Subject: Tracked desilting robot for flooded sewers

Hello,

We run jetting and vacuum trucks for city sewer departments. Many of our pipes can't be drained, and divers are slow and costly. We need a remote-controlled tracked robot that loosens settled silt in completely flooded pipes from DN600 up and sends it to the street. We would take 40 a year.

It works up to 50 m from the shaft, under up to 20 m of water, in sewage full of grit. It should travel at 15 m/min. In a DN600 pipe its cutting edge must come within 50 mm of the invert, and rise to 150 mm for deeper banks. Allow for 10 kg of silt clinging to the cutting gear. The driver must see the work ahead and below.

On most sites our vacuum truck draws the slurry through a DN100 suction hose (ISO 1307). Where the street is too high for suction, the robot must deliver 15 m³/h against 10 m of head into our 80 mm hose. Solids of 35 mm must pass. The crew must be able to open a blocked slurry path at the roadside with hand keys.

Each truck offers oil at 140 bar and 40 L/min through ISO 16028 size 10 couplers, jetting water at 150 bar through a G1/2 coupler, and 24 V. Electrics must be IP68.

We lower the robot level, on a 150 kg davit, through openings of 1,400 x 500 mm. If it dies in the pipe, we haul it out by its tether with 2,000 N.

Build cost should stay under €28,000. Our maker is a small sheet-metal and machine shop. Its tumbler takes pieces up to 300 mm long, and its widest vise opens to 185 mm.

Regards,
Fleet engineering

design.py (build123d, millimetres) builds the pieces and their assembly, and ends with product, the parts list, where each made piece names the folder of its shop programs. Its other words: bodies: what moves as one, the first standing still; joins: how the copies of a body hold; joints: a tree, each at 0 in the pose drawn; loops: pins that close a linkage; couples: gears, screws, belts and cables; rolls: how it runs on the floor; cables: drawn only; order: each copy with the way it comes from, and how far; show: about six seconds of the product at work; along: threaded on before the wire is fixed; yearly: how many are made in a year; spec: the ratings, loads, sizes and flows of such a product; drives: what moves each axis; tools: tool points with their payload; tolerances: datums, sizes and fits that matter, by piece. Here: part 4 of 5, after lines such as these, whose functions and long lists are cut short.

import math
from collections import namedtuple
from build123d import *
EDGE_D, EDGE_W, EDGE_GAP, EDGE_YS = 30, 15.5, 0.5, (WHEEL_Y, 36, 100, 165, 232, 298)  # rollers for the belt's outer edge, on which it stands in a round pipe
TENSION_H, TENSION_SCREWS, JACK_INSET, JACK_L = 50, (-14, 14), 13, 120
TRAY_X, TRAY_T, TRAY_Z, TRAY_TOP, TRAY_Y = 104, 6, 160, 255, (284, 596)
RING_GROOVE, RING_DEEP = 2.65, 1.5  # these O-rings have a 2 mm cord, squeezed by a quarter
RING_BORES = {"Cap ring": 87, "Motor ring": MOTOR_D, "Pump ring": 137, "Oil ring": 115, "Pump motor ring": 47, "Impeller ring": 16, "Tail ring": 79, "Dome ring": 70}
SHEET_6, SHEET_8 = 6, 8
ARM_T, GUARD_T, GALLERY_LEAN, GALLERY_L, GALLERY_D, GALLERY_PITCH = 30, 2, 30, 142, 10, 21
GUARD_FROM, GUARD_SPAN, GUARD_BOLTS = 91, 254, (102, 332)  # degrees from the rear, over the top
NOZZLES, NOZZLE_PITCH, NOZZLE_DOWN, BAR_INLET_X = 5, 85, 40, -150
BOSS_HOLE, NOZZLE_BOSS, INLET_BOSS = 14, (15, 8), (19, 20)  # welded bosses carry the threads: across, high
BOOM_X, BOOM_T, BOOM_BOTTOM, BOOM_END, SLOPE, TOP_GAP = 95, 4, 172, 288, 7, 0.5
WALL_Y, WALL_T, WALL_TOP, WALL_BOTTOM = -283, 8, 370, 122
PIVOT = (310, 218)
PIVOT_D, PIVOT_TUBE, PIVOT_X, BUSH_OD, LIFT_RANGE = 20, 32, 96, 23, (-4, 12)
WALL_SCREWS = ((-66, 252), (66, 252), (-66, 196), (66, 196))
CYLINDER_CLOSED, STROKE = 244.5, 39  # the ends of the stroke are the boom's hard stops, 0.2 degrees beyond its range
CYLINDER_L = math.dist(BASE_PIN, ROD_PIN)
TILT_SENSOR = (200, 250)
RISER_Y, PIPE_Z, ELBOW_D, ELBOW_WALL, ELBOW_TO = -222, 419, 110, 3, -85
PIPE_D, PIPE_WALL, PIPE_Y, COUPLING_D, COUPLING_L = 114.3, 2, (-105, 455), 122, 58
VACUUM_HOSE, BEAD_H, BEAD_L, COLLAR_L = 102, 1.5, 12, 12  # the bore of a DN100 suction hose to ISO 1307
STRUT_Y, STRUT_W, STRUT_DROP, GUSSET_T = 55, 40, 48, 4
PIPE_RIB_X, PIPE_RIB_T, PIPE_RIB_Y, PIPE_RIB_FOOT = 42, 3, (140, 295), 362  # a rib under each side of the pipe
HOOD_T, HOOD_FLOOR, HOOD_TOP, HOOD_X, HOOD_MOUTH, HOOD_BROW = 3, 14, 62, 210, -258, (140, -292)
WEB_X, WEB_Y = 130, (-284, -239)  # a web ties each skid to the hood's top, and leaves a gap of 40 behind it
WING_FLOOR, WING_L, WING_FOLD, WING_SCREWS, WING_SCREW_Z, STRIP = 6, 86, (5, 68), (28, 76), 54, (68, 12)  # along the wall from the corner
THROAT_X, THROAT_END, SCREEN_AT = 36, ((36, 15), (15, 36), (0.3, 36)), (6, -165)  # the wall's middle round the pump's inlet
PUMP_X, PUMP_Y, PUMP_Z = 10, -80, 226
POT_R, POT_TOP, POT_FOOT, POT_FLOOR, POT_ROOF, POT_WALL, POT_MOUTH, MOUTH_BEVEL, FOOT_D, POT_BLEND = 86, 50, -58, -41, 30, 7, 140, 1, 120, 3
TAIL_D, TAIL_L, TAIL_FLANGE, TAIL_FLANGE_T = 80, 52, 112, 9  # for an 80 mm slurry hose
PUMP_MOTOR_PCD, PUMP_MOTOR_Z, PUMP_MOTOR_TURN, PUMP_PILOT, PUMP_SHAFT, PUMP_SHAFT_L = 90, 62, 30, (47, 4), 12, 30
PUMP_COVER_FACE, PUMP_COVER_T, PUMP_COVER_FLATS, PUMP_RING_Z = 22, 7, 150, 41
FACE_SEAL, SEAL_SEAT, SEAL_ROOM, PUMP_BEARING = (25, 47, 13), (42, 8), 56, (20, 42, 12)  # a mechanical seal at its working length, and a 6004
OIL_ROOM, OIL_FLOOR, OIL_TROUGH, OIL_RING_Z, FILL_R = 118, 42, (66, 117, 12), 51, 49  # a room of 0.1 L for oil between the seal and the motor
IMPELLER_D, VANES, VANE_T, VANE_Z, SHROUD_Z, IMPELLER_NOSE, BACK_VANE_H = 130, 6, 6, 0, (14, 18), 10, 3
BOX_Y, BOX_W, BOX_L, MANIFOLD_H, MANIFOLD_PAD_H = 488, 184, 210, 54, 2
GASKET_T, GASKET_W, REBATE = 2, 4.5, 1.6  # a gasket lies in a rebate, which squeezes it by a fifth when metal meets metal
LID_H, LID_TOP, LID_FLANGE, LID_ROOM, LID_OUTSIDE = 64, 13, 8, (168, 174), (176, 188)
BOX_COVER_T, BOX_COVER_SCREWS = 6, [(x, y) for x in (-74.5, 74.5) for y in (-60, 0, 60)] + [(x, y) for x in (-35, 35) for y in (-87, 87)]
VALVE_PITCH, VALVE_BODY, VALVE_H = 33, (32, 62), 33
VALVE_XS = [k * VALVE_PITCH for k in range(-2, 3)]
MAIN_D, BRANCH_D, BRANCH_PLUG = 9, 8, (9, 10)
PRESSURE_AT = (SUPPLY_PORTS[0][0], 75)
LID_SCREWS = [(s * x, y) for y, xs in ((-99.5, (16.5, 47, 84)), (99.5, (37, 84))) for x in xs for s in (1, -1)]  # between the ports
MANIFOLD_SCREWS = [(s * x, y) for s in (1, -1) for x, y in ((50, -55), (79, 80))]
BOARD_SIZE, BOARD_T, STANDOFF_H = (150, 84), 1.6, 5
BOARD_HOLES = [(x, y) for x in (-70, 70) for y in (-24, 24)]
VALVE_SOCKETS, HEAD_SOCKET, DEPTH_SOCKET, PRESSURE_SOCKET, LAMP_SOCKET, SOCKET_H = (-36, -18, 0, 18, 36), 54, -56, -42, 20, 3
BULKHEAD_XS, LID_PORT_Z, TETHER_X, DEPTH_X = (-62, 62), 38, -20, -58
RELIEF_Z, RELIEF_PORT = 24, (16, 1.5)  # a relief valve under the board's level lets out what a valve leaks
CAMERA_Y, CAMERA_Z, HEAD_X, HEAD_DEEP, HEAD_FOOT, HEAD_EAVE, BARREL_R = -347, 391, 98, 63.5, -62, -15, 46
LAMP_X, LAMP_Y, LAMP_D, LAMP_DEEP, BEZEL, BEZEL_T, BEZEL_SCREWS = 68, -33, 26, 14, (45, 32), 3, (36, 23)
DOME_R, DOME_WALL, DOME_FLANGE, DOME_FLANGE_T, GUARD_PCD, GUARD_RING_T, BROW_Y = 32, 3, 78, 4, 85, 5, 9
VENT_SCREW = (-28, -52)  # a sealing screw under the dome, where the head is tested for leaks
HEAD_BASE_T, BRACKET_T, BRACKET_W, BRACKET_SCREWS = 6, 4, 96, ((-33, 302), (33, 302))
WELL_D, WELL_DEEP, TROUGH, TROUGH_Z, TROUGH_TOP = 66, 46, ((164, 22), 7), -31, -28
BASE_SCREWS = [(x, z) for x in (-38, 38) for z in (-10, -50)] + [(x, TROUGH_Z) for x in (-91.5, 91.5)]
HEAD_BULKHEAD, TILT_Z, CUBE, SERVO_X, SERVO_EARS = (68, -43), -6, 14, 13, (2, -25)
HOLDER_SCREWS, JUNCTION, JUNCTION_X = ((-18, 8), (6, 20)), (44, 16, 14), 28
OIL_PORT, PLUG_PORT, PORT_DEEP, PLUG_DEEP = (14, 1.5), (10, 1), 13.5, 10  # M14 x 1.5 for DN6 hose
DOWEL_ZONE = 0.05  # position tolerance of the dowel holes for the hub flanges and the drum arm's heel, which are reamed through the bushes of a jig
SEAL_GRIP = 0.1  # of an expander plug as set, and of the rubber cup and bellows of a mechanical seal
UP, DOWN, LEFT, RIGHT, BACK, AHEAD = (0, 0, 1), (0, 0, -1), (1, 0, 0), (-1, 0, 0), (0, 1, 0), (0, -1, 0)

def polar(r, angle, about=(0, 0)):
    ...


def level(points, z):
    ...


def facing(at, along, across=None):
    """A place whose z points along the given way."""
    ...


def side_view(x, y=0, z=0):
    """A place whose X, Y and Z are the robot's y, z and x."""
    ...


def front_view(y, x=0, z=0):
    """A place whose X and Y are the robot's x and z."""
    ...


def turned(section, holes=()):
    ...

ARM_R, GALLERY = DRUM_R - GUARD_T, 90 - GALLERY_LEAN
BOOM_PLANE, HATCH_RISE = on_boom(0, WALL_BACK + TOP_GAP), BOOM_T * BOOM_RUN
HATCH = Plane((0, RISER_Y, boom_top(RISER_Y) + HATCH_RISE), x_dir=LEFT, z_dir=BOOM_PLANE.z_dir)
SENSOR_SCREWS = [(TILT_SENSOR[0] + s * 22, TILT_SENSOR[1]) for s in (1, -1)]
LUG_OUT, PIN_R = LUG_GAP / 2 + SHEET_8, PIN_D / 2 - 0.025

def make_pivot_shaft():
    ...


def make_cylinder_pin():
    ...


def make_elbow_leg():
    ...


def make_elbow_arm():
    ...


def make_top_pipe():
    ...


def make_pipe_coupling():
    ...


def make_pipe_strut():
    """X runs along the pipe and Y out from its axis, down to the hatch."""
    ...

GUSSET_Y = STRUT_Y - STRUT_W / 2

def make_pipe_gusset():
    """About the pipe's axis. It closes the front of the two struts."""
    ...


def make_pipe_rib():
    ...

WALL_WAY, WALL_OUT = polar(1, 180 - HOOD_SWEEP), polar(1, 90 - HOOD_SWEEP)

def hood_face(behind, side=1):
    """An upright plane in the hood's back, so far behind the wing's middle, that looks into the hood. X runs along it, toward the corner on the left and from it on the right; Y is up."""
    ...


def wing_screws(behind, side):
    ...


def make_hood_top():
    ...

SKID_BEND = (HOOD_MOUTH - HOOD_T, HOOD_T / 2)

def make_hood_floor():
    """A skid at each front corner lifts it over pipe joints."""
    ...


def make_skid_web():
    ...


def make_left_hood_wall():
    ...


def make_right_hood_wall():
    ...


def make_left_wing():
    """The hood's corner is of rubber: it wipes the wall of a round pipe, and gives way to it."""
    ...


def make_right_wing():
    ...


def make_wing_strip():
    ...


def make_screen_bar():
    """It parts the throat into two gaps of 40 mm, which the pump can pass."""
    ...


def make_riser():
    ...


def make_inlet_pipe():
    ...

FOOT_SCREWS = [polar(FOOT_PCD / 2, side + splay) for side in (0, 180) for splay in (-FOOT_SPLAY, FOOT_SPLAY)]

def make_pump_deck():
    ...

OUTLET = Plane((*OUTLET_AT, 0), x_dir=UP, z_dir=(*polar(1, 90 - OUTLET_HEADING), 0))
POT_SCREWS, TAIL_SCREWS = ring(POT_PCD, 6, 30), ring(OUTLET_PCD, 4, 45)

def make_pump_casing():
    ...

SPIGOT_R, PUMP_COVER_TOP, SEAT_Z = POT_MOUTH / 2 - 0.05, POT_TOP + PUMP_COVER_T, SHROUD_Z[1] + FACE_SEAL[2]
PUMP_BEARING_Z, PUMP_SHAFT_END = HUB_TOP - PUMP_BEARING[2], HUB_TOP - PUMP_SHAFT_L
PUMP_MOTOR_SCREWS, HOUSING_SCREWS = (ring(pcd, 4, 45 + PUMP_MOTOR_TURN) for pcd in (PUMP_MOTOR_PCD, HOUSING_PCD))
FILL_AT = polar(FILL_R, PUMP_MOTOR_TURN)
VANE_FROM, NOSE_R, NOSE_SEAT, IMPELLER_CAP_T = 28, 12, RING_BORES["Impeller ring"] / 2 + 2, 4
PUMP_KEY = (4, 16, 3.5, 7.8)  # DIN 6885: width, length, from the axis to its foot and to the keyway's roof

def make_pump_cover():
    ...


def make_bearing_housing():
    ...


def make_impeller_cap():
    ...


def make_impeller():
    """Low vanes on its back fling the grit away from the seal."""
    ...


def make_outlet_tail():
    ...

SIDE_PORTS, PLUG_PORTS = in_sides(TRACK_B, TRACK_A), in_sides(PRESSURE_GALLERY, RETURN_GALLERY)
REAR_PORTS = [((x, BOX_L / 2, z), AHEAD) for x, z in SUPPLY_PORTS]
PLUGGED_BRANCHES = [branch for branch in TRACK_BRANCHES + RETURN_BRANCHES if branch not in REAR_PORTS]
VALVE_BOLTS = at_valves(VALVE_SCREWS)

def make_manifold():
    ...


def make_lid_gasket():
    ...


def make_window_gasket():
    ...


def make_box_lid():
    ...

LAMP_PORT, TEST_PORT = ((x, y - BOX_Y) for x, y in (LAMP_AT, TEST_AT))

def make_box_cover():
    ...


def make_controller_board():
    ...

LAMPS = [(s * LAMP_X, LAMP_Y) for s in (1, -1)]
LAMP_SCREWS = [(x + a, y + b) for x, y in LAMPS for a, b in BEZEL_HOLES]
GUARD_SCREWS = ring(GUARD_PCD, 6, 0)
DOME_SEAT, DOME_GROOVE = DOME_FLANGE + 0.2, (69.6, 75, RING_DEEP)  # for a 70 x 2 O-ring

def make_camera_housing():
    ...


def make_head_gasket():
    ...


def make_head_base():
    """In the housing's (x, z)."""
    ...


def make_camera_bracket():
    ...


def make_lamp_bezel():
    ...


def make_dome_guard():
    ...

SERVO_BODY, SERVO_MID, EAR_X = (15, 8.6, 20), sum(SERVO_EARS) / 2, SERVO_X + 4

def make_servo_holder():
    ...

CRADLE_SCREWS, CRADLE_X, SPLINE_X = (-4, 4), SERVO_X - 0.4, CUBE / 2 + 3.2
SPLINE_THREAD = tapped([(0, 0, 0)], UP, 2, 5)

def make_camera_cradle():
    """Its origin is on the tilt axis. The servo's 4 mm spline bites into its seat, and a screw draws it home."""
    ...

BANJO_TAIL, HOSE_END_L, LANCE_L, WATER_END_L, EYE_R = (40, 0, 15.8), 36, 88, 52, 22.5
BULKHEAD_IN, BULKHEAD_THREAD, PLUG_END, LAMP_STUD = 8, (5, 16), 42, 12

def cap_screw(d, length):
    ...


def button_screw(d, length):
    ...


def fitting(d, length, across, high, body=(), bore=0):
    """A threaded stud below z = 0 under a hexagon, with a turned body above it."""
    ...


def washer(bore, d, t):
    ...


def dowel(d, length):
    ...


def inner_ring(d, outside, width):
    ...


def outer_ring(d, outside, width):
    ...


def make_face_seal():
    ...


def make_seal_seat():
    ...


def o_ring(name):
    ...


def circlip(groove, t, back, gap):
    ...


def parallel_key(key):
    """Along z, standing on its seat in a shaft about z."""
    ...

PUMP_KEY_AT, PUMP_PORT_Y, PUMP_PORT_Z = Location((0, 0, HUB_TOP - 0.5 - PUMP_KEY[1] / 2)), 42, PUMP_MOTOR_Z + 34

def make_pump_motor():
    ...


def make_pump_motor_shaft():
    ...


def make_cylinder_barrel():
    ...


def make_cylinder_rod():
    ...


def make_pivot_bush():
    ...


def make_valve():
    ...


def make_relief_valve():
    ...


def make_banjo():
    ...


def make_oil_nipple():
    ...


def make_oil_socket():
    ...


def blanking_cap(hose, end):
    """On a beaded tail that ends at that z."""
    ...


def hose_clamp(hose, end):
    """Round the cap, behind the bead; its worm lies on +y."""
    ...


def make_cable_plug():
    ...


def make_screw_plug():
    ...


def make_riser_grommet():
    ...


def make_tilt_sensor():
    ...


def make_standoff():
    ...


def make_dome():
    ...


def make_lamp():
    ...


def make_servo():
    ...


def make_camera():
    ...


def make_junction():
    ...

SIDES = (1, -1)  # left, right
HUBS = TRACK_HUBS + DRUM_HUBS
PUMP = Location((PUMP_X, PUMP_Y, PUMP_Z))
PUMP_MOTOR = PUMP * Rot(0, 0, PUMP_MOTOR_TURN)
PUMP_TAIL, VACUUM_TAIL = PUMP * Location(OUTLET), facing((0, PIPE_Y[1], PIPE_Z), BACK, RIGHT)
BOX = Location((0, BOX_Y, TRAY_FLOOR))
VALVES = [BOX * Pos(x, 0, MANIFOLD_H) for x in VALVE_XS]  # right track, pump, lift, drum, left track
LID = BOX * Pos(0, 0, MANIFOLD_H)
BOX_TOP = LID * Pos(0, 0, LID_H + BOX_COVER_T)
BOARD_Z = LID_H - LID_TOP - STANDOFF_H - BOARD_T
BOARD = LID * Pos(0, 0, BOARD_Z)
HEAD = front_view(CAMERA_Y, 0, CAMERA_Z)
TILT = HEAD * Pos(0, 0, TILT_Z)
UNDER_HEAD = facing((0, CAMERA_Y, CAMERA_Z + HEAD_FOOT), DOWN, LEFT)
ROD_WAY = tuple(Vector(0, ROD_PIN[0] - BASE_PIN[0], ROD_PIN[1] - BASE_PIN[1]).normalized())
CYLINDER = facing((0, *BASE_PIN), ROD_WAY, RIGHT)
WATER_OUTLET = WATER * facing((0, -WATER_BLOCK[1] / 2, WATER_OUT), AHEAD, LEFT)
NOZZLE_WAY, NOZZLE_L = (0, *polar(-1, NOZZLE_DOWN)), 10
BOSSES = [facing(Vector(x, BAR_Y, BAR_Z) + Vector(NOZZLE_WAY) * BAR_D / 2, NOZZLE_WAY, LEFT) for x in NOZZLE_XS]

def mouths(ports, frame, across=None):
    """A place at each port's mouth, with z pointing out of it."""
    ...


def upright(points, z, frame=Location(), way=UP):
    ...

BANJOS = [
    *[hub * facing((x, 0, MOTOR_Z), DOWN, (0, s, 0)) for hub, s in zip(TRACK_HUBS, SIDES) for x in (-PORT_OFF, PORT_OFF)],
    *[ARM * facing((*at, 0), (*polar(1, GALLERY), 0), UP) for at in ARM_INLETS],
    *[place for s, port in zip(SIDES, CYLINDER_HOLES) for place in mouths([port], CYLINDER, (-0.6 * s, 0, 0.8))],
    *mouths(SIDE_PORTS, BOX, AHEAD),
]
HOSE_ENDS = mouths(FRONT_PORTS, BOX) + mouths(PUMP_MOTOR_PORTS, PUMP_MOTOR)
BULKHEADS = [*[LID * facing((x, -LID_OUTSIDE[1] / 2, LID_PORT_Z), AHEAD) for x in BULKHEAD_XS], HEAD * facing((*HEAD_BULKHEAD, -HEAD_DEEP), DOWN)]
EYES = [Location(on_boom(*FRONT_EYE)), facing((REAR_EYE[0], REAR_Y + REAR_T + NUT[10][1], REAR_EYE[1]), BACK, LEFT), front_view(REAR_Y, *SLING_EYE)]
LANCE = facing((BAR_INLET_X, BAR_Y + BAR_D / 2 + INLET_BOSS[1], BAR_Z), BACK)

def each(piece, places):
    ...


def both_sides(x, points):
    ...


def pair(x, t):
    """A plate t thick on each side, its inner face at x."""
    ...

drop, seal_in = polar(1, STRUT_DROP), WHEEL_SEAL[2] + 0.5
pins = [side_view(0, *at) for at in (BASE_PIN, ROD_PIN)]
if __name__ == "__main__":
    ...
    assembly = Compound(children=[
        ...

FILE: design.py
        Pos(HATCH.origin) * make_elbow_leg(),  # Elbow leg-1
        facing((0, RISER_Y, PIPE_Z), BACK, RIGHT) * make_elbow_arm(),  # Elbow arm-1
        facing((0, PIPE_Y[0], PIPE_Z), BACK, RIGHT) * make_top_pipe(),  # Top pipe-1
        VACUUM_TAIL * make_pipe_coupling(),  # Pipe coupling-1
        VACUUM_TAIL * blanking_cap(VACUUM_HOSE, COUPLING_L),  # Vacuum cap-1
        VACUUM_TAIL * Rot(0, 0, -90) * hose_clamp(VACUUM_HOSE, COUPLING_L),  # Vacuum clamp-1
        *each(make_pipe_strut(), [facing((0, STRUT_Y, PIPE_Z), (-drop[1], 0, -s * drop[0]), BACK) for s in SIDES]),  # Pipe strut
        front_view(GUSSET_Y + GUSSET_T, 0, PIPE_Z) * make_pipe_gusset(),  # Pipe gusset-1
        *each(make_pipe_rib(), pair(PIPE_RIB_X, PIPE_RIB_T)),  # Pipe rib
        *each(make_pivot_bush(), both_sides(PIVOT_X, [PIVOT])),  # Pivot bush
        side_view(0, *PIVOT) * make_pivot_shaft(),  # Pivot shaft-1
        *each(washer(8.4, 24, 2), both_sides(TRAY_X, [PIVOT])),  # Pivot washer
        *each(button_screw(8, 20), both_sides(TRAY_X + 2, [PIVOT])),  # Pivot screw
        CYLINDER * make_cylinder_barrel(),  # Cylinder barrel-1
        CYLINDER * Pos(0, 0, CYLINDER_L - CYLINDER_CLOSED) * make_cylinder_rod(),  # Cylinder rod-1
        *each(make_cylinder_pin(), pins),  # Cylinder pin
        *each(circlip(15.2, 1, 2.2, 2), [pin * Pos(0, 0, LUG_OUT + 0.25) for pin in pins]),  # Pin circlip
        side_view(BOOM_T - BOOM_X, *TILT_SENSOR) * make_tilt_sensor(),  # Boom angle sensor-1
        *each(cap_screw(4, 8), [side_view(BOOM_T - BOOM_X + 4, *at) for at in SENSOR_SCREWS]),  # Sensor screw
        Location(HATCH) * make_riser_grommet(),  # Riser grommet-1
        Pos(0, 0, HOOD_FLOOR) * make_hood_floor(),  # Hood floor-1
        Location() * make_left_hood_wall(),  # Left hood wall-1
        Location() * make_right_hood_wall(),  # Right hood wall-1
        Location() * make_left_wing(),  # Left wing-1
        Location() * make_right_wing(),  # Right wing-1
        *each(make_wing_strip(), [Location(hood_face(HOOD_T / 2 + SHEET_6, s)) * Pos(-s * sum(WING_SCREWS) / 2, WING_SCREW_Z) for s in SIDES]),  # Wing strip
        *each(button_screw(5, 12), [place for s in SIDES for place in wing_screws(-1.5 * HOOD_T, s)]),  # Wing screw
        Pos(*SCREEN_AT, HOOD_FLOOR + HOOD_T) * make_screen_bar(),  # Screen bar-1
        *each(make_skid_web(), pair(WEB_X, HOOD_T)),  # Skid web
        Pos(0, 0, HOOD_TOP) * make_hood_top(),  # Hood top-1
        Pos(0, RISER_Y, HOOD_TOP + HOOD_T) * make_riser(),  # Riser-1
        Pos(PUMP_X, PUMP_Y, HOOD_TOP + HOOD_T) * make_inlet_pipe(),  # Inlet pipe-1
        Location() * make_pump_deck(),  # Pump deck-1
        *each(washer(8.4, 24, 2), [front_view(WALL_Y, *at) for at in WALL_SCREWS]),  # Wall washer
        *each(button_screw(8, 18), [front_view(WALL_Y - 2, *at) for at in WALL_SCREWS]),  # Wall screw
        PUMP * make_pump_casing(),  # Pump casing-1
        *each(cap_screw(6, 16), upright(FOOT_SCREWS, POT_FOOT - SHEET_8, PUMP, DOWN)),  # Foot screw
        PUMP * make_pump_cover(),  # Pump cover-1
        PUMP * Pos(0, 0, PUMP_RING_Z + RING_GROOVE / 2) * o_ring("Pump ring"),  # Pump ring-1
        *each(cap_screw(6, 16), upright(POT_SCREWS, PUMP_COVER_TOP, PUMP)),  # Pump cover screw
        PUMP * Pos(0, 0, SHROUD_Z[1]) * make_face_seal(),  # Face seal-1
        PUMP * Pos(0, 0, SEAT_Z) * make_seal_seat(),  # Seal seat-1
        PUMP * make_bearing_housing(),  # Bearing housing-1
        PUMP * Pos(0, 0, OIL_RING_Z + RING_GROOVE / 2) * o_ring("Oil ring"),  # Oil ring-1
        *each(cap_screw(5, 12), upright(HOUSING_SCREWS, PUMP_MOTOR_Z, PUMP)),  # Housing screw
        PUMP * Pos(*FILL_AT, PUMP_MOTOR_Z) * make_screw_plug(),  # Oil plug-1
        PUMP * Pos(0, 0, PUMP_BEARING_Z) * inner_ring(*PUMP_BEARING),  # Pump bearing inner-1
        PUMP * Pos(0, 0, PUMP_BEARING_Z) * outer_ring(*PUMP_BEARING),  # Pump bearing outer-1
        PUMP * Pos(0, 0, PUMP_MOTOR_Z - RING_DEEP / 2) * o_ring("Pump motor ring"),  # Pump motor ring-1
        PUMP_MOTOR * make_pump_motor(),  # Pump motor-1
        PUMP * make_pump_motor_shaft(),  # Pump motor shaft-1
        *each(cap_screw(6, 20), upright(PUMP_MOTOR_SCREWS, PUMP_MOTOR_Z + 10, PUMP)),  # Pump motor screw
        PUMP * PUMP_KEY_AT * parallel_key(PUMP_KEY),  # Pump key-1
        PUMP * make_impeller(),  # Impeller-1
        PUMP * Pos(0, 0, IMPELLER_NOSE + RING_DEEP / 2) * o_ring("Impeller ring"),  # Impeller ring-1
        PUMP * facing((0, 0, IMPELLER_NOSE), DOWN) * make_impeller_cap(),  # Impeller cap-1
        PUMP * facing((0, 0, IMPELLER_NOSE - IMPELLER_CAP_T), DOWN) * washer(6.7, 11, 1),  # Screw seal-1
        PUMP * facing((0, 0, IMPELLER_NOSE - IMPELLER_CAP_T - 1), DOWN) * cap_screw(6, 35),  # Impeller screw-1
        PUMP_TAIL * Pos(0, 0, RING_DEEP / 2) * o_ring("Tail ring"),  # Tail ring-1
        PUMP_TAIL * make_outlet_tail(),  # Outlet tail-1
        *each(cap_screw(5, 20), upright(TAIL_SCREWS, TAIL_FLANGE_T, PUMP_TAIL)),  # Tail screw
        PUMP_TAIL * blanking_cap(TAIL_D, TAIL_L),  # Tail cap-1
        PUMP_TAIL * Rot(0, 0, -15) * hose_clamp(TAIL_D, TAIL_L),  # Tail clamp-1
        BOX * make_manifold(),  # Manifold-1
        *each(button_screw(8, 16), upright(MANIFOLD_SCREWS, -TRAY_T, BOX, DOWN)),  # Manifold screw
        *each(make_screw_plug(), mouths(PLUG_PORTS, BOX)),  # Gallery plug
        *each(dowel(BRANCH_PLUG[0] + SEAL_GRIP, BRANCH_PLUG[1]), [BOX * facing(*branch) * Pos(0, 0, 1) for branch in PLUGGED_BRANCHES]),  # Branch plug
        *each(make_valve(), VALVES[::4]),  # Track valve
        *each(make_valve(), VALVES[1::2]),  # Motor valve
        VALVES[2] * make_valve(),  # Lift valve-1
        *each(cap_screw(5, 40), upright(VALVE_BOLTS, MANIFOLD_H + VALVE_H, BOX)),  # Valve screw
        BOX * Pos(*PRESSURE_AT, MANIFOLD_H) * fitting(10, 8, 17, 8, [(8, 8), (8, 30, 1)]),  # Oil pressure sensor-1
        LID * Pos(0, 0, (REBATE - GASKET_T) / 2) * make_lid_gasket(),  # Lid gasket-1
        LID * make_box_lid(),  # Box lid-1
        *each(cap_screw(5, 16), upright(LID_SCREWS, LID_FLANGE, LID)),  # Lid screw
        *each(make_standoff(), upright(BOARD_HOLES, LID_H - LID_TOP, LID, DOWN)),  # Standoff
        BOARD * make_controller_board(),  # Controller board-1
        *each(button_screw(3, 5), upright(BOARD_HOLES, BOARD_Z, LID, DOWN)),  # Board screw
        LID * Pos(0, 0, LID_H - (REBATE + GASKET_T) / 2) * make_window_gasket(),  # Window gasket-1
        LID * Pos(0, 0, LID_H) * make_box_cover(),  # Box cover-1
        *each(button_screw(4, 12), upright(BOX_COVER_SCREWS, 0, BOX_TOP)),  # Box cover screw
        BOX_TOP * Pos(*LAMP_PORT) * fitting(10, LAMP_STUD, 13, 1.5, [(4.5, 1.5), (4.5, 3, 1)]),  # Status lamp-1
        BOX_TOP * Pos(*TEST_PORT) * make_screw_plug(),  # Test plug-1
        *each(fitting(12, BULKHEAD_IN, 16, 4, [(6, 4), (6, BULKHEAD_THREAD[1], 0.6)]), BULKHEADS),  # Bulkhead socket
        *each(make_cable_plug(), BULKHEADS),  # Cable plug
        LID * facing((TETHER_X, LID_OUTSIDE[1] / 2, LID_PORT_Z), BACK) * fitting(16, 9, 22, 8, [(9, 8), (9, 24), (11.5, 24), (11.5, 44, 1.5)]),  # Tether connector-1
        LID * facing((DEPTH_X, LID_OUTSIDE[1] / 2, LID_PORT_Z), BACK) * fitting(10, 8, 17, 8, [(8, 8), (8, 26, 1)]),  # Depth sensor-1
        LID * facing((0, -LID_OUTSIDE[1] / 2, RELIEF_Z), AHEAD, UP) * make_relief_valve(),  # Case relief valve-1
        mouths(REAR_PORTS, BOX, LEFT)[0] * make_oil_nipple(),  # Pressure coupler-1
        mouths(REAR_PORTS, BOX, LEFT)[1] * make_oil_socket(),  # Return coupler-1
        *each(fitting(OIL_PORT[0], 11, 17, 8, [(4.5, 8), (4.5, 12), (6.5, 12, 1), (6.5, HOSE_END_L)], 5), HOSE_ENDS),  # Hose end
        *each(make_banjo(), BANJOS),  # Banjo
        HEAD * make_camera_housing(),  # Camera housing-1
        UNDER_HEAD * Pos(0, 0, -(REBATE + GASKET_T) / 2) * make_head_gasket(),  # Head gasket-1
        UNDER_HEAD * make_head_base(),  # Head base-1
        Location() * make_camera_bracket(),  # Camera bracket-1
        *each(cap_screw(4, 20), upright(BASE_SCREWS[:4], HEAD_BASE_T + BRACKET_T, UNDER_HEAD)),  # Head screw
        *each(cap_screw(4, 16), upright(BASE_SCREWS[4:], HEAD_BASE_T, UNDER_HEAD)),  # Base screw
        *each(washer(8.4, 24, 2), [front_view(WALL_Y - BRACKET_T, *at) for at in BRACKET_SCREWS]),  # Bracket washer
        *each(button_screw(8, 14), [front_view(WALL_Y - BRACKET_T - 2, *at) for at in BRACKET_SCREWS]),  # Bracket screw
        Pos(JUNCTION_X, CAMERA_Y - TROUGH_Z, CAMERA_Z + HEAD_FOOT) * make_junction(),  # Junction module-1
        *each(make_lamp(), upright(LAMPS, 0, HEAD)),  # Lamp
        *each(make_lamp_bezel(), upright(LAMPS, 0, HEAD)),  # Lamp bezel
        *each(button_screw(3, 8), upright(LAMP_SCREWS, BEZEL_T, HEAD)),  # Bezel screw
        HEAD * Pos(*VENT_SCREW) * button_screw(3, 6),  # Vent screw-1
        HEAD * Pos(0, 0, -DOME_FLANGE_T - DOME_GROOVE[2] / 2) * o_ring("Dome ring"),  # Dome ring-1
        HEAD * Pos(0, 0, -DOME_FLANGE_T) * make_dome(),  # Dome-1
        HEAD * make_dome_guard(),  # Dome guard-1
        *each(button_screw(3, 12), upright(GUARD_SCREWS, GUARD_RING_T, HEAD)),  # Guard screw
        HEAD * make_servo_holder(),  # Servo holder-1
        *each(button_screw(3, 10), upright(HOLDER_SCREWS, 4 - WELL_DEEP, HEAD)),  # Holder screw
        HEAD * make_servo(),  # Tilt servo-1
        TILT * facing((SPLINE_X, 0, 0), LEFT) * turned([(0, 0), (2, 0, 0.2), (2, SERVO_X + 6 - SPLINE_X), (0, SERVO_X + 6 - SPLINE_X)], SPLINE_THREAD),  # Tilt servo output-1
        TILT * facing((SPLINE_X - 1, 0, 0), RIGHT) * cap_screw(2, 5),  # Spline screw-1
        *each(turned([(0, -6.5), (1.1, -4.7), (1.1, 0), (2.1, 0), (2.1, 1.8, 0.7), (0, 1.8)]), [HEAD * facing((EAR_X - 1, 0, z), RIGHT) for z in SERVO_EARS]),  # Servo screw
        TILT * make_camera_cradle(),  # Camera cradle-1
        TILT * make_camera(),  # Camera-1
        *each(cap_screw(2, 5), [TILT * facing((x, -CUBE / 2 - 2.5, 0), AHEAD) for x in CRADLE_SCREWS]),  # Camera screw
    ])

# ---------------------------------------------------------------- product

STAINLESS, ALUMINIUM, SHEET_ALUMINIUM = "stainless steel 304", "aluminium 6061-T6", "aluminium 5052-H32"
BLACK, YELLOW, ANODISED_BLACK, BRIGHT, POLISHED = "#26272b paint", "#f2ab12 paint", "#1c1d20 anodised", "stainless steel", "polished stainless steel"


def made(material, finish, *names):
    return {name: {"folder": name.lower().replace(" ", "_"), "material": material, "finish": finish} for name in names}


def standard(size, *names):
    return {name: {"bought": size, "material": STAINLESS, "finish": BRIGHT} for name in names}


def unit(name, material, finish, grams, threads=(), **more):
    return {"bought": name, "material": material, "finish": finish, "grams": grams, **({"threads": list(threads)} if threads else {}), **more}


def dowel_holes(points, z):
    return {"general": "ISO 2768-mK", "features": [{"at": list(at), "size": "H7", "position": DOWEL_ZONE} for at in level(points, z)]}


def stud(d, pitch, length):
    return [{"male": True, "d": d, "pitch": pitch, "from": [0, 0, 0], "to": [0, 0, -length]}]


def coupling_thread(male):
    return [{"male": male, "d": 12, "pitch": 1, "from": [0, 0, BULKHEAD_THREAD[0]], "to": [0, 0, BULKHEAD_THREAD[1]]}]


def threads_of(holes):
    return [{"male": False, "d": h.d, "pitch": h.pitch, "from": list(h.at), "to": list(Vector(h.at) + Vector(h.along) * h.depth)} for h in holes]


def left_hand(threads):
    return [{**thread, "hand": "left"} for thread in threads]


def nth(k, count, *names):
    """The k-th lot of so many copies of each piece."""
    return [f"{name}-{(k - 1) * count + n}" for name in names for n in range(1, count + 1)]


def first(count, *names):
    return nth(1, count, *names)


def put(copies, way=None, travel=0):
    return {"put": copies if isinstance(copies, list) else [copies], **({"from": list(way), "travel": travel} if way else {})}


def fitted(name, steps, way, travel):
    """What is built aside, and then goes in as one."""
    return [{"group": name, "steps": steps}, put("@" + name, way, travel)]


def bearing(kind, k):
    return [f"{kind} bearing inner-{k}", f"{kind} bearing outer-{k}"]


def welds(*pairs):
    return [[a, b, "weld"] for a, *others in pairs for b in others]


def hinge(name, on, at, axis=LEFT, **more):
    return {"name": name, "type": "hinge", "on": on, "moves": name, "at": list(at), "axis": list(axis), **more}


HUB_NAMES, SIDE_NAMES = ("left track", "right track", "left drum", "right drum"), ("left", "right")
HUB_WHEELS = ("Sprocket-1", "Sprocket-2", "Drum hub-1", "Drum hub-2")
WHEEL_NAMES = [f"{side} {name}" for side in SIDE_NAMES for name in ("roller 1", "roller 2", "roller 3", "idler")]
WHEEL_COPIES = [copy for k in (1, 2) for copy in nth(k, 3, "Road roller") + [f"Idler-{k}"]]
EDGE_NAMES = [f"{side} edge roller {n}" for side in SIDE_NAMES for n in range(1, len(EDGE_YS) + 1)]
DRUM_FLIGHTS = [[f"{side} flight-1", f"{side} flight-2", f"{side} end flight-1"] for side in ("Left", "Right")]
IMPELLER_FIXING = first(1, "Impeller ring", "Impeller cap", "Screw seal", "Impeller screw")
HUB_MOTOR = "orbital hydraulic motor 50 cm3, 60 x 102, end ports, involute splined shaft B17 x 14 DIN 5482, ordered with a 6 mm dowel hole in its face, high-pressure shaft seal for 140 bar without a drain, 45 N m at 70 bar, 88 N m peak"
PUMP_DRIVE = "gerotor hydraulic motor 6 cm3, high-pressure shaft seal without a drain, 3600 rpm, 11 N m at 140 bar, keyed 12 mm shaft, ordered with its end tapped M6 left-hand"
LIFT_CYLINDER = "hydraulic cylinder 25/16 x 39, ordered to 244.5 between eyes for 16 mm pins, M14 x 1.5 ports, 180 bar, with a hose-burst valve in its lifting port for a working flow of 0.4 L/min"
WHEEL_BEARINGS, EDGE_BEARINGS = "stainless ball bearing S6002-2RS 15 x 32 x 9, 4.7 kN", "stainless ball bearing S6901-2RS 12 x 24 x 6, 2.4 kN"
PUMP_BEARINGS = "stainless ball bearing S6004-2RS 20 x 42 x 12, sealed on both sides and greased for life, 7.9 kN, 10000 rpm"
HUB_BEARINGS, SCREW_PLUG = "stainless ball bearing S6814-2RS 70 x 90 x 10, 10 kN", "screw plug DIN908 M10x1 with its seal, stainless, hexagon socket 5"
TILT_SERVO = "sub-micro servo 5 V 0.3 A, metal gears, 0.08 N m"


def belted(name, wheel, side):
    return {"follows": name, "drive": HUB_NAMES[side], "between": [wheel, HUB_WHEELS[side]], "belt": f"Rubber track-{side + 1}"}


def hub_turning(k):
    return [HUB_WHEELS[k - 1]] + nth(k, 1, "Drive cap", "Hub motor shaft", "Hub seal", "Cap ring", "End seal") + nth(k, 2, "Hub bearing outer")


def hub_steps(k, flange_screws, stems=()):
    out = tuple(Plane(HUBS[k - 1]).z_dir)
    back, ports = tuple(-Vector(out)), []
    for n in stems:
        stem = [put(f"Port stem-{n}"), put(f"Port ring-{2 * n - 1}", out, 10), put(f"Port ring-{2 * n}", back, 10)]
        ports += [put(f"Port seal-{n}", back, 10), put(f"Port bush-{n}", back, 20), *fitted(f"stem {n}", stem, back, 20)]
    return [
        *fitted(f"motor {k}", [
            put(f"Motor sleeve-{k}"), put(nth(k, 1, "Flange dowel", "Diamond pin"), back, 25), put(f"Motor dowel-{k}", out, 20), put(f"Wear ring-{k}", out, 110), put(f"Motor ring-{k}", back, 15),
            put(nth(k, 1, "Hub motor", "Hub motor shaft"), back, 140), put(nth(k, 3, "Motor screw"), out, 50), *ports,
        ], out, 60),
        put(flange_screws, out, 160),
        *fitted(f"hub {k}", [put(HUB_WHEELS[k - 1]), put(bearing("Hub", 2 * k - 1), back, 40), put(f"Hub seal-{k}", back, 30)], out, 130),
        put(f"Hub spacer-{k}", out, 100),
        put(bearing("Hub", 2 * k), out, 60),
        put(f"Hub circlip-{k}", out, 50),
        *fitted(f"cap {k}", [put(f"Drive cap-{k}"), put(f"Cap ring-{k}", back, 15)], out, 45),
        put(f"End seal-{k}", out, 20),
    ]


def track_steps(k):
    out, back = (LEFT, RIGHT) if k == 1 else (RIGHT, LEFT)
    steps, rollers, edges = [], [], len(EDGE_YS)
    for n in range(4 * k - 3, 4 * k + 1):
        ends = ((2 * n - 1, back), (2 * n, out))
        wheel = [put(WHEEL_COPIES[n - 1]), *[put(bearing("Wheel", m), way, 25) for m, way in ends], put(f"Axle-{n}", out, 100)]
        steps += fitted(f"wheel {n}", wheel + [put(f"{name}-{m}", way, 50) for m, way in ends for name in ("Axle circlip", "Wheel seal")], out, 130)
    for screw, lock in zip(nth(k, 2, "Jack screw"), nth(k, 2, "Jack nut")):
        steps += fitted(screw.lower(), [put(screw), put(lock, BACK, JACK_L + 10)], AHEAD, JACK_L)
    for n in range(edges * (k - 1) + 1, edges * k + 1):
        rollers += fitted(f"edge roller {n}", [put(f"Edge roller-{n}"), put(bearing("Edge", n), back, 20), put(f"Edge seal-{n}", back, 15)], out, 20)
    drive = [
        put(f"Track plate-{k}"), put(nth(k, edges, "Edge pin"), out, 15), *hub_steps(k, nth(k, 6, "Track flange screw")),
        put(nth(k, 6, "Sprocket screw"), back, 45), put(nth(k, 2, "Banjo"), out, 30),
    ]
    return [
        *steps,
        *fitted(f"drive {k}", drive, out, 160),
        put(nth(k, 8, "Frame screw"), out, 45),
        *rollers,
        put(nth(k, edges, "Edge circlip"), out, 15),
        put(nth(k, edges, "Edge cover"), out, 15),
        put(f"Scraper-{k}", UP, 30),
        put(nth(k, 2, "Scraper screw"), UP, 25),
        {"put": [f"Rubber track-{k}"], "in_place": "wound"},  # the endless belt is slid over the plate and the wheels with the idler right forward, before the hoses go on, and then tensioned
        put(f"{SIDE_NAMES[k - 1].title()} track cover-1", out, 40),
        put(nth(k, 3, "Cover screw"), out, 35),
    ]


def drum_steps(k):
    out = LEFT if k == 1 else RIGHT
    shell = [put(f"Drum shell-{k}"), put(f"Drum cone-{k}", out, 20), *[put(copy, out, 180) for copy in DRUM_FLIGHTS[k - 1]]]
    return [
        *hub_steps(k + 2, nth(k, 6, "Drum flange screw"), (2 * k - 1, 2 * k)),
        put(f"Drum spool-{k}", out, 30),
        put(nth(k, 6, "Spool screw"), out, 65),
        *fitted(f"shell {k}", shell, out, 170),
        put(f"End cap-{k}", out, 20),
        put(nth(k, 6, "End cap screw"), out, 35),
    ]


OUTLET_WAY, BOOM_UP, FRAME_POSTS = tuple(OUTLET.z_dir), tuple(BOOM_PLANE.z_dir), ("Scraper post", "Track post", "Tension post")
CHASSIS_STEPS = [
    put("Belly plate-1"), put("Base lug-1", UP, 60), put("Base lug-2", UP, 60), put("Chassis side-1", LEFT, 30), put("Chassis side-2", RIGHT, 30),
    put(first(1, *FRAME_POSTS), LEFT, 30), put(nth(2, 1, *FRAME_POSTS), RIGHT, 30), put("Tray-1", UP, 40), put("Rear wall-1", BACK, 30),
    put("Eye nut-2", BACK, 20), put("Eye bolt-2", BACK, 25), put("Eye bolt-3", AHEAD, 25), put("Eye nut-3", BACK, 20), put("Hoop grommet-1", BACK, 20),
    *fitted("cylinder", [put(["Cylinder barrel-1", "Cylinder rod-1"]), put(["Banjo-7", "Banjo-8"], Plane(CYLINDER).y_dir, 25)], ROD_WAY, 200), put("Cylinder pin-1", RIGHT, 220), put("Pin circlip-1", LEFT, 12),
]
BOX_STEPS = [
    put("Manifold-1"), put(first(2, "Gallery plug"), LEFT, 20), put(nth(2, 2, "Gallery plug"), RIGHT, 20), put(first(2, "Branch plug"), AHEAD, 20),
    put(first(len(PLUGGED_BRANCHES), "Branch plug")[2:], BACK, 20), put(first(6, "Hose end"), AHEAD, 20),
    put(first(2, "Track valve", "Motor valve") + ["Lift valve-1"], UP, 20), put(first(len(VALVE_BOLTS), "Valve screw"), UP, 55), put("Oil pressure sensor-1", UP, 50),
    *fitted("lid", [
        put("Box lid-1"), put(first(2, "Bulkhead socket"), AHEAD, 25), put(first(4, "Standoff"), DOWN, 70), put("Controller board-1", DOWN, 70), put(first(4, "Board screw"), DOWN, 70),
        put(first(1, "Tether connector", "Depth sensor"), BACK, 30), put("Case relief valve-1", AHEAD, 25), put("Lid gasket-1", DOWN, 10),
    ], UP, 60),
    put(first(10, "Lid screw"), UP, 90),
    put("Window gasket-1", UP, 10),  # the leads are plugged in through the window
    *fitted("box cover", [put("Box cover-1"), put(first(1, "Status lamp", "Test plug"), UP, 20)], UP, 20), put(first(10, "Box cover screw"), UP, 20),
]
CASING_STEPS = [
    put("Pump casing-1"), *fitted("outlet", [put("Outlet tail-1"), put("Tail ring-1", -OUTLET.z_dir, 10)], OUTLET_WAY, 20), put(first(4, "Tail screw"), OUTLET_WAY, 70),
    put("Tail cap-1", OUTLET_WAY, 40), put("Tail clamp-1", OUTLET_WAY, 40),
]
PUMP_HEAD_STEPS = [
    put("Pump cover-1"), put("Pump ring-1", DOWN, 30), put("Seal seat-1", DOWN, 25),
    *fitted("impeller", [put("Impeller-1"), put("Face seal-1", UP, 45)], DOWN, 45),
    *fitted("housing", [put("Bearing housing-1"), put("Oil ring-1", DOWN, 15)], UP, 25), put(first(4, "Housing screw"), UP, 20),
    put(bearing("Pump", 1), UP, 25),  # pressed on by its inner ring, with the impeller standing on the press table
    put("Pump motor ring-1", UP, 10), *fitted("pump motor", [put(["Pump motor-1", "Pump motor shaft-1"]), put("Pump key-1", LEFT, 60)], UP, 60),
    put(first(4, "Pump motor screw"), UP, 90), *[put(copy, DOWN, 50) for copy in IMPELLER_FIXING], put("Oil plug-1", UP, 80),
    put(["Hose end-7", "Hose end-8"], Plane(PUMP_MOTOR).y_dir, 60),
]


def wing_steps(k):
    inward = hood_face(0, SIDES[k - 1]).z_dir
    return [put(f"{SIDE_NAMES[k - 1].title()} wing-1", (SIDES[k - 1] * WALL_OUT[0], WALL_OUT[1], 0), 90), put(f"Wing strip-{k}", -inward, 20), put(nth(k, 2, "Wing screw"), inward, 20)]


SUCTION_STEPS = [
    put("Hood floor-1"), put("Left hood wall-1", UP, 20), put("Right hood wall-1", UP, 70), put("Screen bar-1", UP, 70), put(first(2, "Skid web"), UP, 70),
    put("Hood top-1", UP, 20), put("Riser-1", UP, 20), put("Inlet pipe-1", UP, 20), put("Pump deck-1", UP, 240),
    *wing_steps(1), *wing_steps(2), *fitted("pump casing", CASING_STEPS, UP, 240), put(first(4, "Foot screw"), DOWN, 160),
]
PIPE_STEPS = [
    put("Hatch-1"), put("Elbow leg-1", UP, 20), put("Elbow arm-1", BACK, 120), put("Top pipe-1", BACK, 40), put("Pipe gusset-1", BACK, 500), put("Pipe coupling-1", BACK, 20),
    put("Pipe strut-1", LEFT, 70), put("Pipe strut-2", RIGHT, 70), put(first(2, "Pipe rib"), DOWN, 20),
    put("Riser grommet-1", DOWN, 20), put("Vacuum cap-1", BACK, 40), put("Vacuum clamp-1", BACK, 40),
]
HEAD_STEPS = [
    put("Camera housing-1"), put("Bulkhead socket-3", BACK, 20), put("Cable plug-3", BACK, 25), put(first(2, "Lamp"), AHEAD, 25), put(first(2, "Lamp bezel"), AHEAD, 15), put(first(8, "Bezel screw"), AHEAD, 15),
    *fitted("tilt", [
        put("Servo holder-1"), put(["Tilt servo-1", "Tilt servo output-1"], RIGHT, 70), put(first(2, "Servo screw"), RIGHT, 55),
        put("Camera cradle-1", RIGHT, 55), put("Spline screw-1", RIGHT, 50), put("Camera-1", UP, 45), put(first(2, "Camera screw"), DOWN, 15),
    ], AHEAD, 60),
    put(first(2, "Holder screw"), AHEAD, 75), put("Dome ring-1", AHEAD, 30), put("Dome-1", AHEAD, 30), put("Dome guard-1", AHEAD, 40), put(first(6, "Guard screw"), AHEAD, 45),
    put("Head gasket-1", DOWN, 10), *fitted("base", [put("Head base-1"), put("Junction module-1", UP, 10)], DOWN, 25),
    put(first(2, "Base screw"), DOWN, 25), put("Vent screw-1", AHEAD, 15), put("Camera bracket-1", DOWN, 15), put(first(4, "Head screw"), DOWN, 55),
]
BAR_STEPS = [
    put("Spray bar-1"), put("Bar ear-1", LEFT, 200), put("Bar ear-2", RIGHT, 200), put("Bar plug-1", LEFT, 15), put("Bar plug-2", RIGHT, 15),
    put(first(NOZZLES, "Nozzle boss"), NOZZLE_WAY, 20), put("Inlet boss-1", BACK, 20), put(first(NOZZLES, "Nozzle"), NOZZLE_WAY, 25), put("Bar hose end-1", BACK, 50),
]
CUTTER_STEPS = [
    put("Drum arm-1"), put(first(1, "Arm dowel", "Arm diamond pin"), BACK, 20), put("Link plug-1", (0, *polar(-1, -GALLERY_LEAN)), 15),
    put("Wrap guard-1", LEFT, 40), *[put(f"Guard bolt-{n}", (0, *polar(1, a)), 25) for n, a in enumerate(GUARD_BOLTS, 1)],
    *drum_steps(1), *drum_steps(2),
    *fitted("spray bar", BAR_STEPS, (0, -0.5, 0.866), 70), put(first(2, "Ear bolt"), LEFT, 70), put(first(2, "Ear nut"), RIGHT, 20),
]
BOOM_STEPS = [
    put("Boom top-1"), put("Boom rib-1", DOWN, 20), put(first(2, "Boom lug"), DOWN, 40), put("Left cheek-1", LEFT, 20), put("Right cheek-1", RIGHT, 20), put("Pivot tube-1", LEFT, 200), put("Front wall-1", AHEAD, 20),
    put("Pivot bush-1", LEFT, 30), put("Pivot bush-2", RIGHT, 30), put("Eye bolt-1", BOOM_UP, 25), put("Eye nut-1", -BOOM_PLANE.z_dir, 20),
    put("Boom angle sensor-1", DOWN, 110), put(first(2, "Sensor screw"), LEFT, 20),
    *fitted("cutter", CUTTER_STEPS, AHEAD, 60), put(first(3, "Arm bolt"), BACK, 35), put(["Banjo-5", "Banjo-6"], (0, *polar(1, GALLERY)), 30),
    *fitted("suction", SUCTION_STEPS, DOWN, 380), put(first(4, "Wall washer"), AHEAD, 10), put(first(4, "Wall screw"), AHEAD, 25),
    *fitted("head", HEAD_STEPS, AHEAD, 60), put(first(2, "Bracket washer"), AHEAD, 15), put(first(2, "Bracket screw"), AHEAD, 25),
]
TOP_STEPS = [  # these go on last and come off first, so that the pump is cleared on the robot
    *fitted("pump head", PUMP_HEAD_STEPS, UP, 170), put(first(6, "Pump cover screw"), UP, 110),
    *fitted("top pipe", PIPE_STEPS, UP, 60), put(first(6, "Hatch screw"), BOOM_UP, 20),
]


def copies_in(steps):
    return [copy for step in steps for copy in (copies_in(step["steps"]) if "steps" in step else step["put"]) if copy[0] != "@"]


BODIES = {
    **{name: hub_turning(k) + nth(k, 6, "Sprocket screw") for k, name in enumerate(HUB_NAMES[:2], 1)},
    **{name: hub_turning(k + 2) + nth(k, 1, "Drum spool", "Drum shell", "Drum cone", "End cap") + nth(k, 6, "Spool screw", "End cap screw") + DRUM_FLIGHTS[k - 1] for k, name in enumerate(HUB_NAMES[2:], 1)},
    **{name: [WHEEL_COPIES[k - 1]] + nth(k, 2, "Wheel bearing outer", "Wheel seal") for k, name in enumerate(WHEEL_NAMES, 1)},
    **{name: nth(k, 1, "Edge roller", "Edge bearing outer", "Edge seal", "Edge cover") for k, name in enumerate(EDGE_NAMES, 1)},
    "impeller": first(1, "Impeller", "Pump motor shaft", "Pump key", "Pump bearing inner", "Face seal") + IMPELLER_FIXING,
    "camera tilt": first(1, "Tilt servo output", "Spline screw", "Camera cradle", "Camera") + first(2, "Camera screw"),
    "cylinder": ["Cylinder barrel-1", "Banjo-7", "Banjo-8"],
    "rod": ["Cylinder rod-1"],
}
BODIES["boom"] = [copy for copy in copies_in(BOOM_STEPS + TOP_STEPS) if not any(copy in body for body in BODIES.values())] + ["Cylinder pin-2", "Pin circlip-2"]


def mouth(body, place, at, way, arriving=False):
    """Where a hose or cable leaves a fitting, or arrives at it."""
    start = (place * Pos(*at)).position
    return [body, list(start), list(((place * Pos(*(Vector(at) + Vector(way)))).position - start) * (-1 if arriving else 1))]


def via(body, *points):
    return [[body, list(point)] for point in points]


def oil_hose(start, between, body, end):
    """From the manifold to a motor or the cylinder; each end is a banjo or a straight hose end."""
    def tail(body, place, arriving):
        at, way = (BANJO_TAIL, LEFT) if any(place is banjo for banjo in BANJOS) else ((0, 0, HOSE_END_L), UP)
        return mouth(body, place, at, way, arriving)

    return {"d": 10, "finish": "braided stainless steel", "through": [tail("chassis", start, False), *between, tail(body, end, True)]}


def lead(d, *through):
    return {"d": d, "finish": "black rubber", "through": [point for points in through for point in points]}


def socket(x, edge, arriving=True):
    """The plug at the board's front edge (-1) or its rear edge (1)."""
    return [mouth("chassis", BOARD, (x, edge * BOARD_SIZE[1] / 2, BOARD_T + SOCKET_H), (0, edge, 0), arriving)]


def pigtail(body, k):
    """Where a bulkhead socket's own lead leaves it, inside."""
    return [mouth(body, BULKHEADS[k], (0, 0, -BULKHEAD_IN), DOWN)]


def plug(body, k, arriving=False):
    return [mouth(body, BULKHEADS[k], (0, 0, PLUG_END), UP, arriving)]


def in_box(*points):
    return via("chassis", *[(LID * Pos(*point)).position for point in points])


def mirrored(side, *points):
    return via("chassis", *[(side * x, y, z) for x, y, z in points])


# The ways of all hoses inside the covers, and all leads
TRACK_WAYS = (
    ((122, 400, 176), (178, 290, 163), (208, 197, 139), (209, 151, 120), (193, 114, 101), (191, 86, 78), (193, 55, 61)),
    ((122, 380, 194), (172, 290, 177), (203, 180, 159), (207, 132, 126), (194.5, 93, 106), (194.5, 58, 86)),
)
DRUM_WAYS = (
    ((34, 270, 180), (50, 170, 228), (64, 68, 281), (91, -14, 282), (124, -105, 280), (126, -180, 245), (122, -258, 226), (98, -318, 231)),
    ((32, 305, 194), (38, 240, 212), (48, 140, 273), (64, 16, 289), (95, -51, 282), (110, -130, 280), (112, -190, 256), (116, -265, 240), (95, -338, 245)),
)
PUMP_WAYS = (((-36, 270, 180), (-62, 170, 205), (-74, 88, 272), (-68, 30, 311)), ((-30, 305, 194), (-34, 250, 203), (-44, 160, 240), (-48, 88, 285), (-42, 40, 311)))
LIFT_WAYS = (((12, 262, 176), (36, 205, 155), (43, 180, 110)), ((0, 305, 193), (-5, 255, 186), (-28, 185, 186), (-44, 144, 152)))
JUNCTION_Y, JUNCTION_TOP = CAMERA_Y - TROUGH_Z, CAMERA_Z + HEAD_FOOT + JUNCTION[2]
CABLES = [
    *[oil_hose(BANJOS[8 + 2 * k + n], mirrored(side, *way), "chassis", BANJOS[2 * k + n]) for k, side in enumerate(SIDES) for n, way in enumerate(TRACK_WAYS)],
    *[oil_hose(HOSE_ENDS[n], via("chassis", way[0]) + via("boom", *way[1:]), "boom", HOSE_ENDS[6 + n]) for n, way in enumerate(PUMP_WAYS)],
    *[oil_hose(HOSE_ENDS[2 + n], via("chassis", *way), "cylinder", BANJOS[6 + n]) for n, way in enumerate(LIFT_WAYS)],
    *[oil_hose(HOSE_ENDS[4 + n], via("chassis", way[0]) + via("boom", *way[1:]), "boom", BANJOS[4 + n]) for n, way in enumerate(DRUM_WAYS)],
    lead(24, [mouth("chassis", WATER_OUTLET, (0, 0, WATER_END_L), UP)], via("chassis", (82, 624, 395), (68, 585, 476)),  # jet water
         via("boom", (-5, 450, 502), (-88, 110, 440), (-130, -110, 295)), [mouth("boom", LANCE, (0, 0, LANCE_L), UP, True)]),
    {"d": 6, "finish": "stainless steel", "through": [  # lifting sling: two legs on a link, which pass the top pipe on opposite sides
        mouth("boom", EYES[0], (0, 12, EYE_R + 19), (0, 0.8, 0.6)), *via("boom", (-72, -140, 428), (-68, -20, 466), (-46, 95, 524), (-4, 270, 566)),
        *via("chassis", (60, 420, 535), (112, 500, 440)), mouth("chassis", EYES[2], (0, 19, EYE_R + 12), (0, 0.85, 0.5), True),
    ]},
    lead(6, pigtail("chassis", 1), socket(HEAD_SOCKET, -1)),
    lead(6, plug("chassis", 1), via("chassis", (62, 308, 246)), via("boom", (72, 235, 268), (85, 100, 294), (87, -20, 320), (87, -120, 333), (78, -180, 342)), plug("boom", 2, True)),
    lead(4, pigtail("boom", 2), via("boom", (HEAD_BULKHEAD[0] - 2, JUNCTION_Y + 9, JUNCTION_TOP + 4)), [["boom", [JUNCTION_X + 16, JUNCTION_Y, JUNCTION_TOP + 3], RIGHT]]),
    lead(4, pigtail("chassis", 0), socket(-HEAD_SOCKET, -1)),
    lead(4, plug("chassis", 0), via("chassis", (-63, 308, 246)), via("boom", (-72, 265, 264), (-79, 222, 286)), [["boom", [BOOM_T - BOOM_X + 8, TILT_SENSOR[0], TILT_SENSOR[1] + 15], DOWN]]),
    *[lead(3, [mouth("chassis", LID, (x, -60, 29), AHEAD)], in_box(((3 * x + at) / 4, -70, 31), ((x + at) / 2, -76, 39), ((x + 3 * at) / 4, -70, 47)), socket(at, -1)) for x, at in zip(VALVE_XS, VALVE_SOCKETS)],
    lead(6, [mouth("chassis", LID, (TETHER_X, LID_OUTSIDE[1] / 2 - 9, LID_PORT_Z), AHEAD)], socket(TETHER_X, 1)),
    lead(3, [mouth("chassis", LID, (DEPTH_X, LID_OUTSIDE[1] / 2 - 8, LID_PORT_Z), AHEAD)], socket(DEPTH_SOCKET, 1)),
    lead(3, [mouth("chassis", BOX, (*PRESSURE_AT, MANIFOLD_H + 30), UP)], in_box((-48, 69, 39)), socket(PRESSURE_SOCKET, 1)),
    lead(3, [mouth("chassis", BOX_TOP, (*LAMP_PORT, -LAMP_STUD), DOWN)], in_box((-18, -68, 52), (-10, -66, 51), (0, -50, 58), (2, 0, 61), (2, 60, 58), (10, 70, 53), (19, 62, 49)), socket(LAMP_SOCKET, 1)),
    *[lead(2.5, [mouth("boom", HEAD, (x, y, -LAMP_DEEP), DOWN)], via("boom", (x - s * 10, JUNCTION_Y - 2, CAMERA_Z + y)), [["boom", [JUNCTION_X + s * 14, JUNCTION_Y - 4, JUNCTION_TOP], DOWN]]) for s, (x, y) in zip(SIDES, LAMPS)],
    lead(2, [mouth("boom", HEAD, (SERVO_X + 1, -3.3, SERVO_MID - SERVO_BODY[2] / 2), DOWN)], via("boom", (11, JUNCTION_Y + 2, 376)), [["boom", [11, JUNCTION_Y + 2, JUNCTION_TOP], DOWN]]),
    lead(2, [mouth("camera tilt", TILT, (0, 0, -CUBE / 2), DOWN)], via("boom", (-4, JUNCTION_Y + 3, 378)), [["boom", [8, JUNCTION_Y + 5, JUNCTION_TOP], DOWN]]),
]
FLOWS = [
    {"of": "water", "bar": 150, "in": list((LANCE * Pos(0, 0, LANCE_L - 3)).position), "out": list((BOSSES[2] * Pos(0, 0, NOZZLE_BOSS[1] + NOZZLE_L - 2)).position), "bore": 1.5},
    {"of": "slurry", "bar": 2, "in": [PUMP_X, PUMP_Y, HOOD_TOP + 6], "out": list((PUMP_TAIL * Pos(0, 0, TAIL_L - 5)).position), "bore": 38},
    {"of": "slurry", "in": [0, RISER_Y, HOOD_TOP + 6], "out": [0, PIPE_Y[1] + COUPLING_L - 5, PIPE_Z], "bore": 80},
]
LOADS = [
    *[{"in": copy, "bar": 140} for copy in first(1, "Manifold", "Drum arm")], *[{"in": copy, "bar": 150} for copy in first(1, "Water block", "Spray bar")],
    *[{"joint": name, "newton_metres": 45} for name in HUB_NAMES], {"joint": "boom", "newton_metres": 690},
    {"on": "Eye bolt-2", "newtons": 2000, "way": list(BACK)},  # hauled out by the tether, with locked tracks that wedge in the pipe
    {"on": "Eye bolt-1", "newtons": 1300, "way": [0.17, 0.7, 0.69]}, {"on": "Eye bolt-3", "newtons": 1200, "way": [-0.2, -0.78, 0.59]},  # hanging in the sling
    {"on": "Drum shell-1", "newtons": 750, "way": list(BACK)},  # half of the tracks' push
    {"on": "Hood floor-1", "newtons": 580, "way": list(UP), "at": [WEB_X, SKID_BEND[0], HOOD_FLOOR]},  # one skid lifts the robot's nose over a pipe joint
]

product = {
    "name": "Tracked sewer desilting robot",
    "yearly": 40,
    "pieces": {
        **made(STAINLESS, BLACK, "Chassis side", "Belly plate", "Base lug", *FRAME_POSTS, "Tray", "Rear wall", "Boom top", "Left cheek", "Right cheek", "Front wall", "Pivot tube", "Boom lug", "Boom rib", "Camera bracket"),
        **made(STAINLESS, BLACK, "Hood floor", "Left hood wall", "Right hood wall", "Wing strip", "Screen bar", "Skid web", "Hood top", "Riser", "Inlet pipe", "Pump deck"),
        **made(STAINLESS, "#3a3d47 paint", "Hatch", "Elbow leg", "Elbow arm", "Top pipe", "Pipe coupling", "Pipe strut", "Pipe gusset", "Pipe rib"),
        **made(STAINLESS, BRIGHT, "Side panel", "Water block", "Track plate", "Edge roller", "Scraper", "Motor sleeve", "Port stem", "Sprocket", "Pivot shaft", "Cylinder pin", "Impeller cap", "Outlet tail"),
        **made("stainless steel 420", BRIGHT, "Drive cap", "Port bush", "Impeller", "Axle", "Edge pin", "Wear ring"),  # cap and bush from bar as sold, quenched and tempered, for spline and socket; the others hardened against grit
        **made(STAINLESS, BRIGHT, "Spray bar", "Bar plug", "Nozzle boss", "Inlet boss", "Bar ear", "Left flight", "Left end flight", "Right flight", "Right end flight"),
        **made(STAINLESS, POLISHED, "Drum shell", "Drum cone", "Wrap guard"),
        **made(ALUMINIUM, "polished aluminium", "Left track cover", "Right track cover", "End cap"),
        **made(ALUMINIUM, "anodised aluminium", "Hub spacer", "Drum hub", "Drum spool", "Bearing housing", "Manifold", "Box lid", "Box cover", "Head base"),
        **made(ALUMINIUM, ANODISED_BLACK, "Drum arm"),
        **made(ALUMINIUM, YELLOW, "Camera housing"),
        **made(SHEET_ALUMINIUM, YELLOW, "Yellow cover"),
        **made(SHEET_ALUMINIUM, ANODISED_BLACK, "Lamp bezel"),
        **made("acetal (POM)", "black plastic", "Road roller", "Idler"),
        **made("cast iron", "#f0280e paint", "Pump casing", "Pump cover"),
        **made("rubber NBR", "black rubber", "Lid gasket", "Window gasket", "Head gasket", "Left wing", "Right wing"),
        **made("PA12", "black plastic", "Dome guard", "Servo holder", "Camera cradle"),
        **made("FR4", "green", "Controller board"),
        **standard("ISO7380 M3x5", "Board screw"), **standard("ISO7380 M3x8", "Bezel screw"), **standard("ISO7380 M3x10", "Holder screw"), **standard("ISO7380 M3x12", "Guard screw"),
        **standard("ISO7380 M4x12", "Box cover screw"), **standard("ISO7380 M5x12", "Wing screw"), "Hatch screw": {"bought": "ISO7380 M5x10", "material": STAINLESS, "finish": "blackened stainless steel"},
        **standard("ISO7380 M5x10", "Panel screw"), **standard("ISO7380 M6x16", "Motor screw", "Track flange screw", "Scraper screw"), **standard("ISO7380 M6x20", "Drum flange screw"),
        **standard("ISO7380 M6x25", "End cap screw"), **standard("ISO7380 M8x14", "Bracket screw"), **standard("ISO7380 M8x16", "Manifold screw"), **standard("ISO7380 M8x18", "Wall screw"),
        **standard("ISO7380 M8x20", "Frame screw", "Pivot screw"), **standard("ISO7380 M10x25", "Arm bolt"), **standard("ISO2338 8x20", "Arm dowel"), **standard("ISO2338 6x18", "Flange dowel"),
        **standard("ISO4762 M2x5", "Camera screw", "Spline screw"), **standard("ISO4762 M4x8", "Sensor screw"), **standard("ISO4762 M4x16", "Base screw"), **standard("ISO4762 M4x20", "Head screw"),
        **standard("ISO4762 M5x40", "Valve screw"), **standard("ISO4762 M5x16", "Lid screw", "Sprocket screw"), **standard("ISO4762 M5x20", "Tail screw"), **standard("ISO4762 M5x25", "Spool screw"),
        **standard("ISO4762 M5x12", "Housing screw"), **standard("ISO4762 M6x16", "Foot screw", "Pump cover screw"), **standard("ISO4762 M6x20", "Pump motor screw"),
        **standard("ISO4762 M6x55", "Ear bolt"), **standard("ISO4762 M6x60", "Water block screw"), **standard("ISO4017 M8x12", "Guard bolt"), **standard("ISO4017 M8x120", "Jack screw"),
        **standard("ISO4032 M8", "Jack nut"), **standard("ISO4032 M10", "Eye nut"), **standard("ISO7040 M6", "Ear nut"), **standard("TAPPING 2.2x6.5", "Servo screw"),
        **standard("large washer ISO7093 M8, 24 x 2, stainless A2", "Pivot washer", "Wall washer", "Bracket washer"),
        "Cover screw": unit("flanged button head screw M6 x 25 to ISO 7380-2, stainless A2", STAINLESS, BRIGHT, 7, stud(6, 1, 25)),
        "Vent screw": unit("sealing button head screw M3 x 6 with an O-ring under its head, stainless A2", STAINLESS, "blackened stainless steel", 0.6, stud(3, 0.5, 6)),
        "Impeller screw": unit("socket cap screw M6 x 35, left-hand thread, stainless A2", STAINLESS, BRIGHT, 10, left_hand(stud(6, 1, 35))),
        "Diamond pin": unit("diamond locating pin 6 x 18, shank m6, collar 8 x 1.5, head 7 long with lands of 1, hardened stainless, 50 HRC", "stainless steel 420", "ground steel", 3.6),
        "Arm diamond pin": unit("diamond locating pin 8 m6 x 20 without a collar, head 9 long with lands of 1, hardened stainless, 50 HRC", "stainless steel 420", "ground steel", 6.4),
        "Motor dowel": unit("hardened stainless dowel pin 6 m6 x 12, ISO 8734 C1, 50 HRC", "stainless steel 420", "ground steel", 2.6),
        "Link plug": unit("expander plug for a 7 mm bore, stainless, 450 bar", STAINLESS, BRIGHT, 1.8),
        "Branch plug": unit("expander plug for a 9 mm bore, stainless, 450 bar", STAINLESS, BRIGHT, 4),
        "Wheel bearing inner": unit(WHEEL_BEARINGS, "stainless steel 440C", "ground steel", 11),
        "Wheel bearing outer": unit(WHEEL_BEARINGS, "stainless steel 440C", "ground steel", 19),
        "Edge bearing inner": unit(EDGE_BEARINGS, "stainless steel 440C", "ground steel", 4),
        "Edge bearing outer": unit(EDGE_BEARINGS, "stainless steel 440C", "ground steel", 7),
        "Pump bearing inner": unit(PUMP_BEARINGS, "stainless steel 440C", "ground steel", 24),
        "Pump bearing outer": unit(PUMP_BEARINGS, "stainless steel 440C", "ground steel", 42),
        "Hub bearing inner": unit(HUB_BEARINGS, "stainless steel 440C", "ground steel", 55),
        "Hub bearing outer": unit(HUB_BEARINGS, "stainless steel 440C", "ground steel", 80),
        "Hub seal": unit("rotary shaft seal 75 x 95 x 10 with a second lip and a stainless spring, for 5 bar, nbr", "rubber", "black rubber", 38),
        "Wheel seal": unit("rotary shaft seal 15 x 32 x 7 with a second lip and a stainless spring, for 5 bar, nbr", "rubber", "black rubber", 7),
        "Edge seal": unit("rotary shaft seal 15 x 24 x 5 with a second lip and a stainless spring, for 5 bar, nbr", "rubber", "black rubber", 3),
        "Edge cover": unit("end cover seal 22 x 4, nbr on steel", "rubber", "black rubber", 2.5),
        "Face seal": unit("mechanical seal head for a 25 mm shaft, 47 x 13 as fitted, silicon carbide face, nbr bellows, stainless spring, 6 bar", STAINLESS, BRIGHT, 45),
        "Seal seat": unit("mechanical seal seat 42 x 8, silicon carbide in an nbr cup", "silicon carbide", "dark grey", 18),
        "End seal": unit("end cover seal 26 x 5, nbr on steel", "rubber", "black rubber", 4),
        **{name: {"bought": f"ORING {bore}x2", "material": "rubber NBR"} for name, bore in RING_BORES.items()},
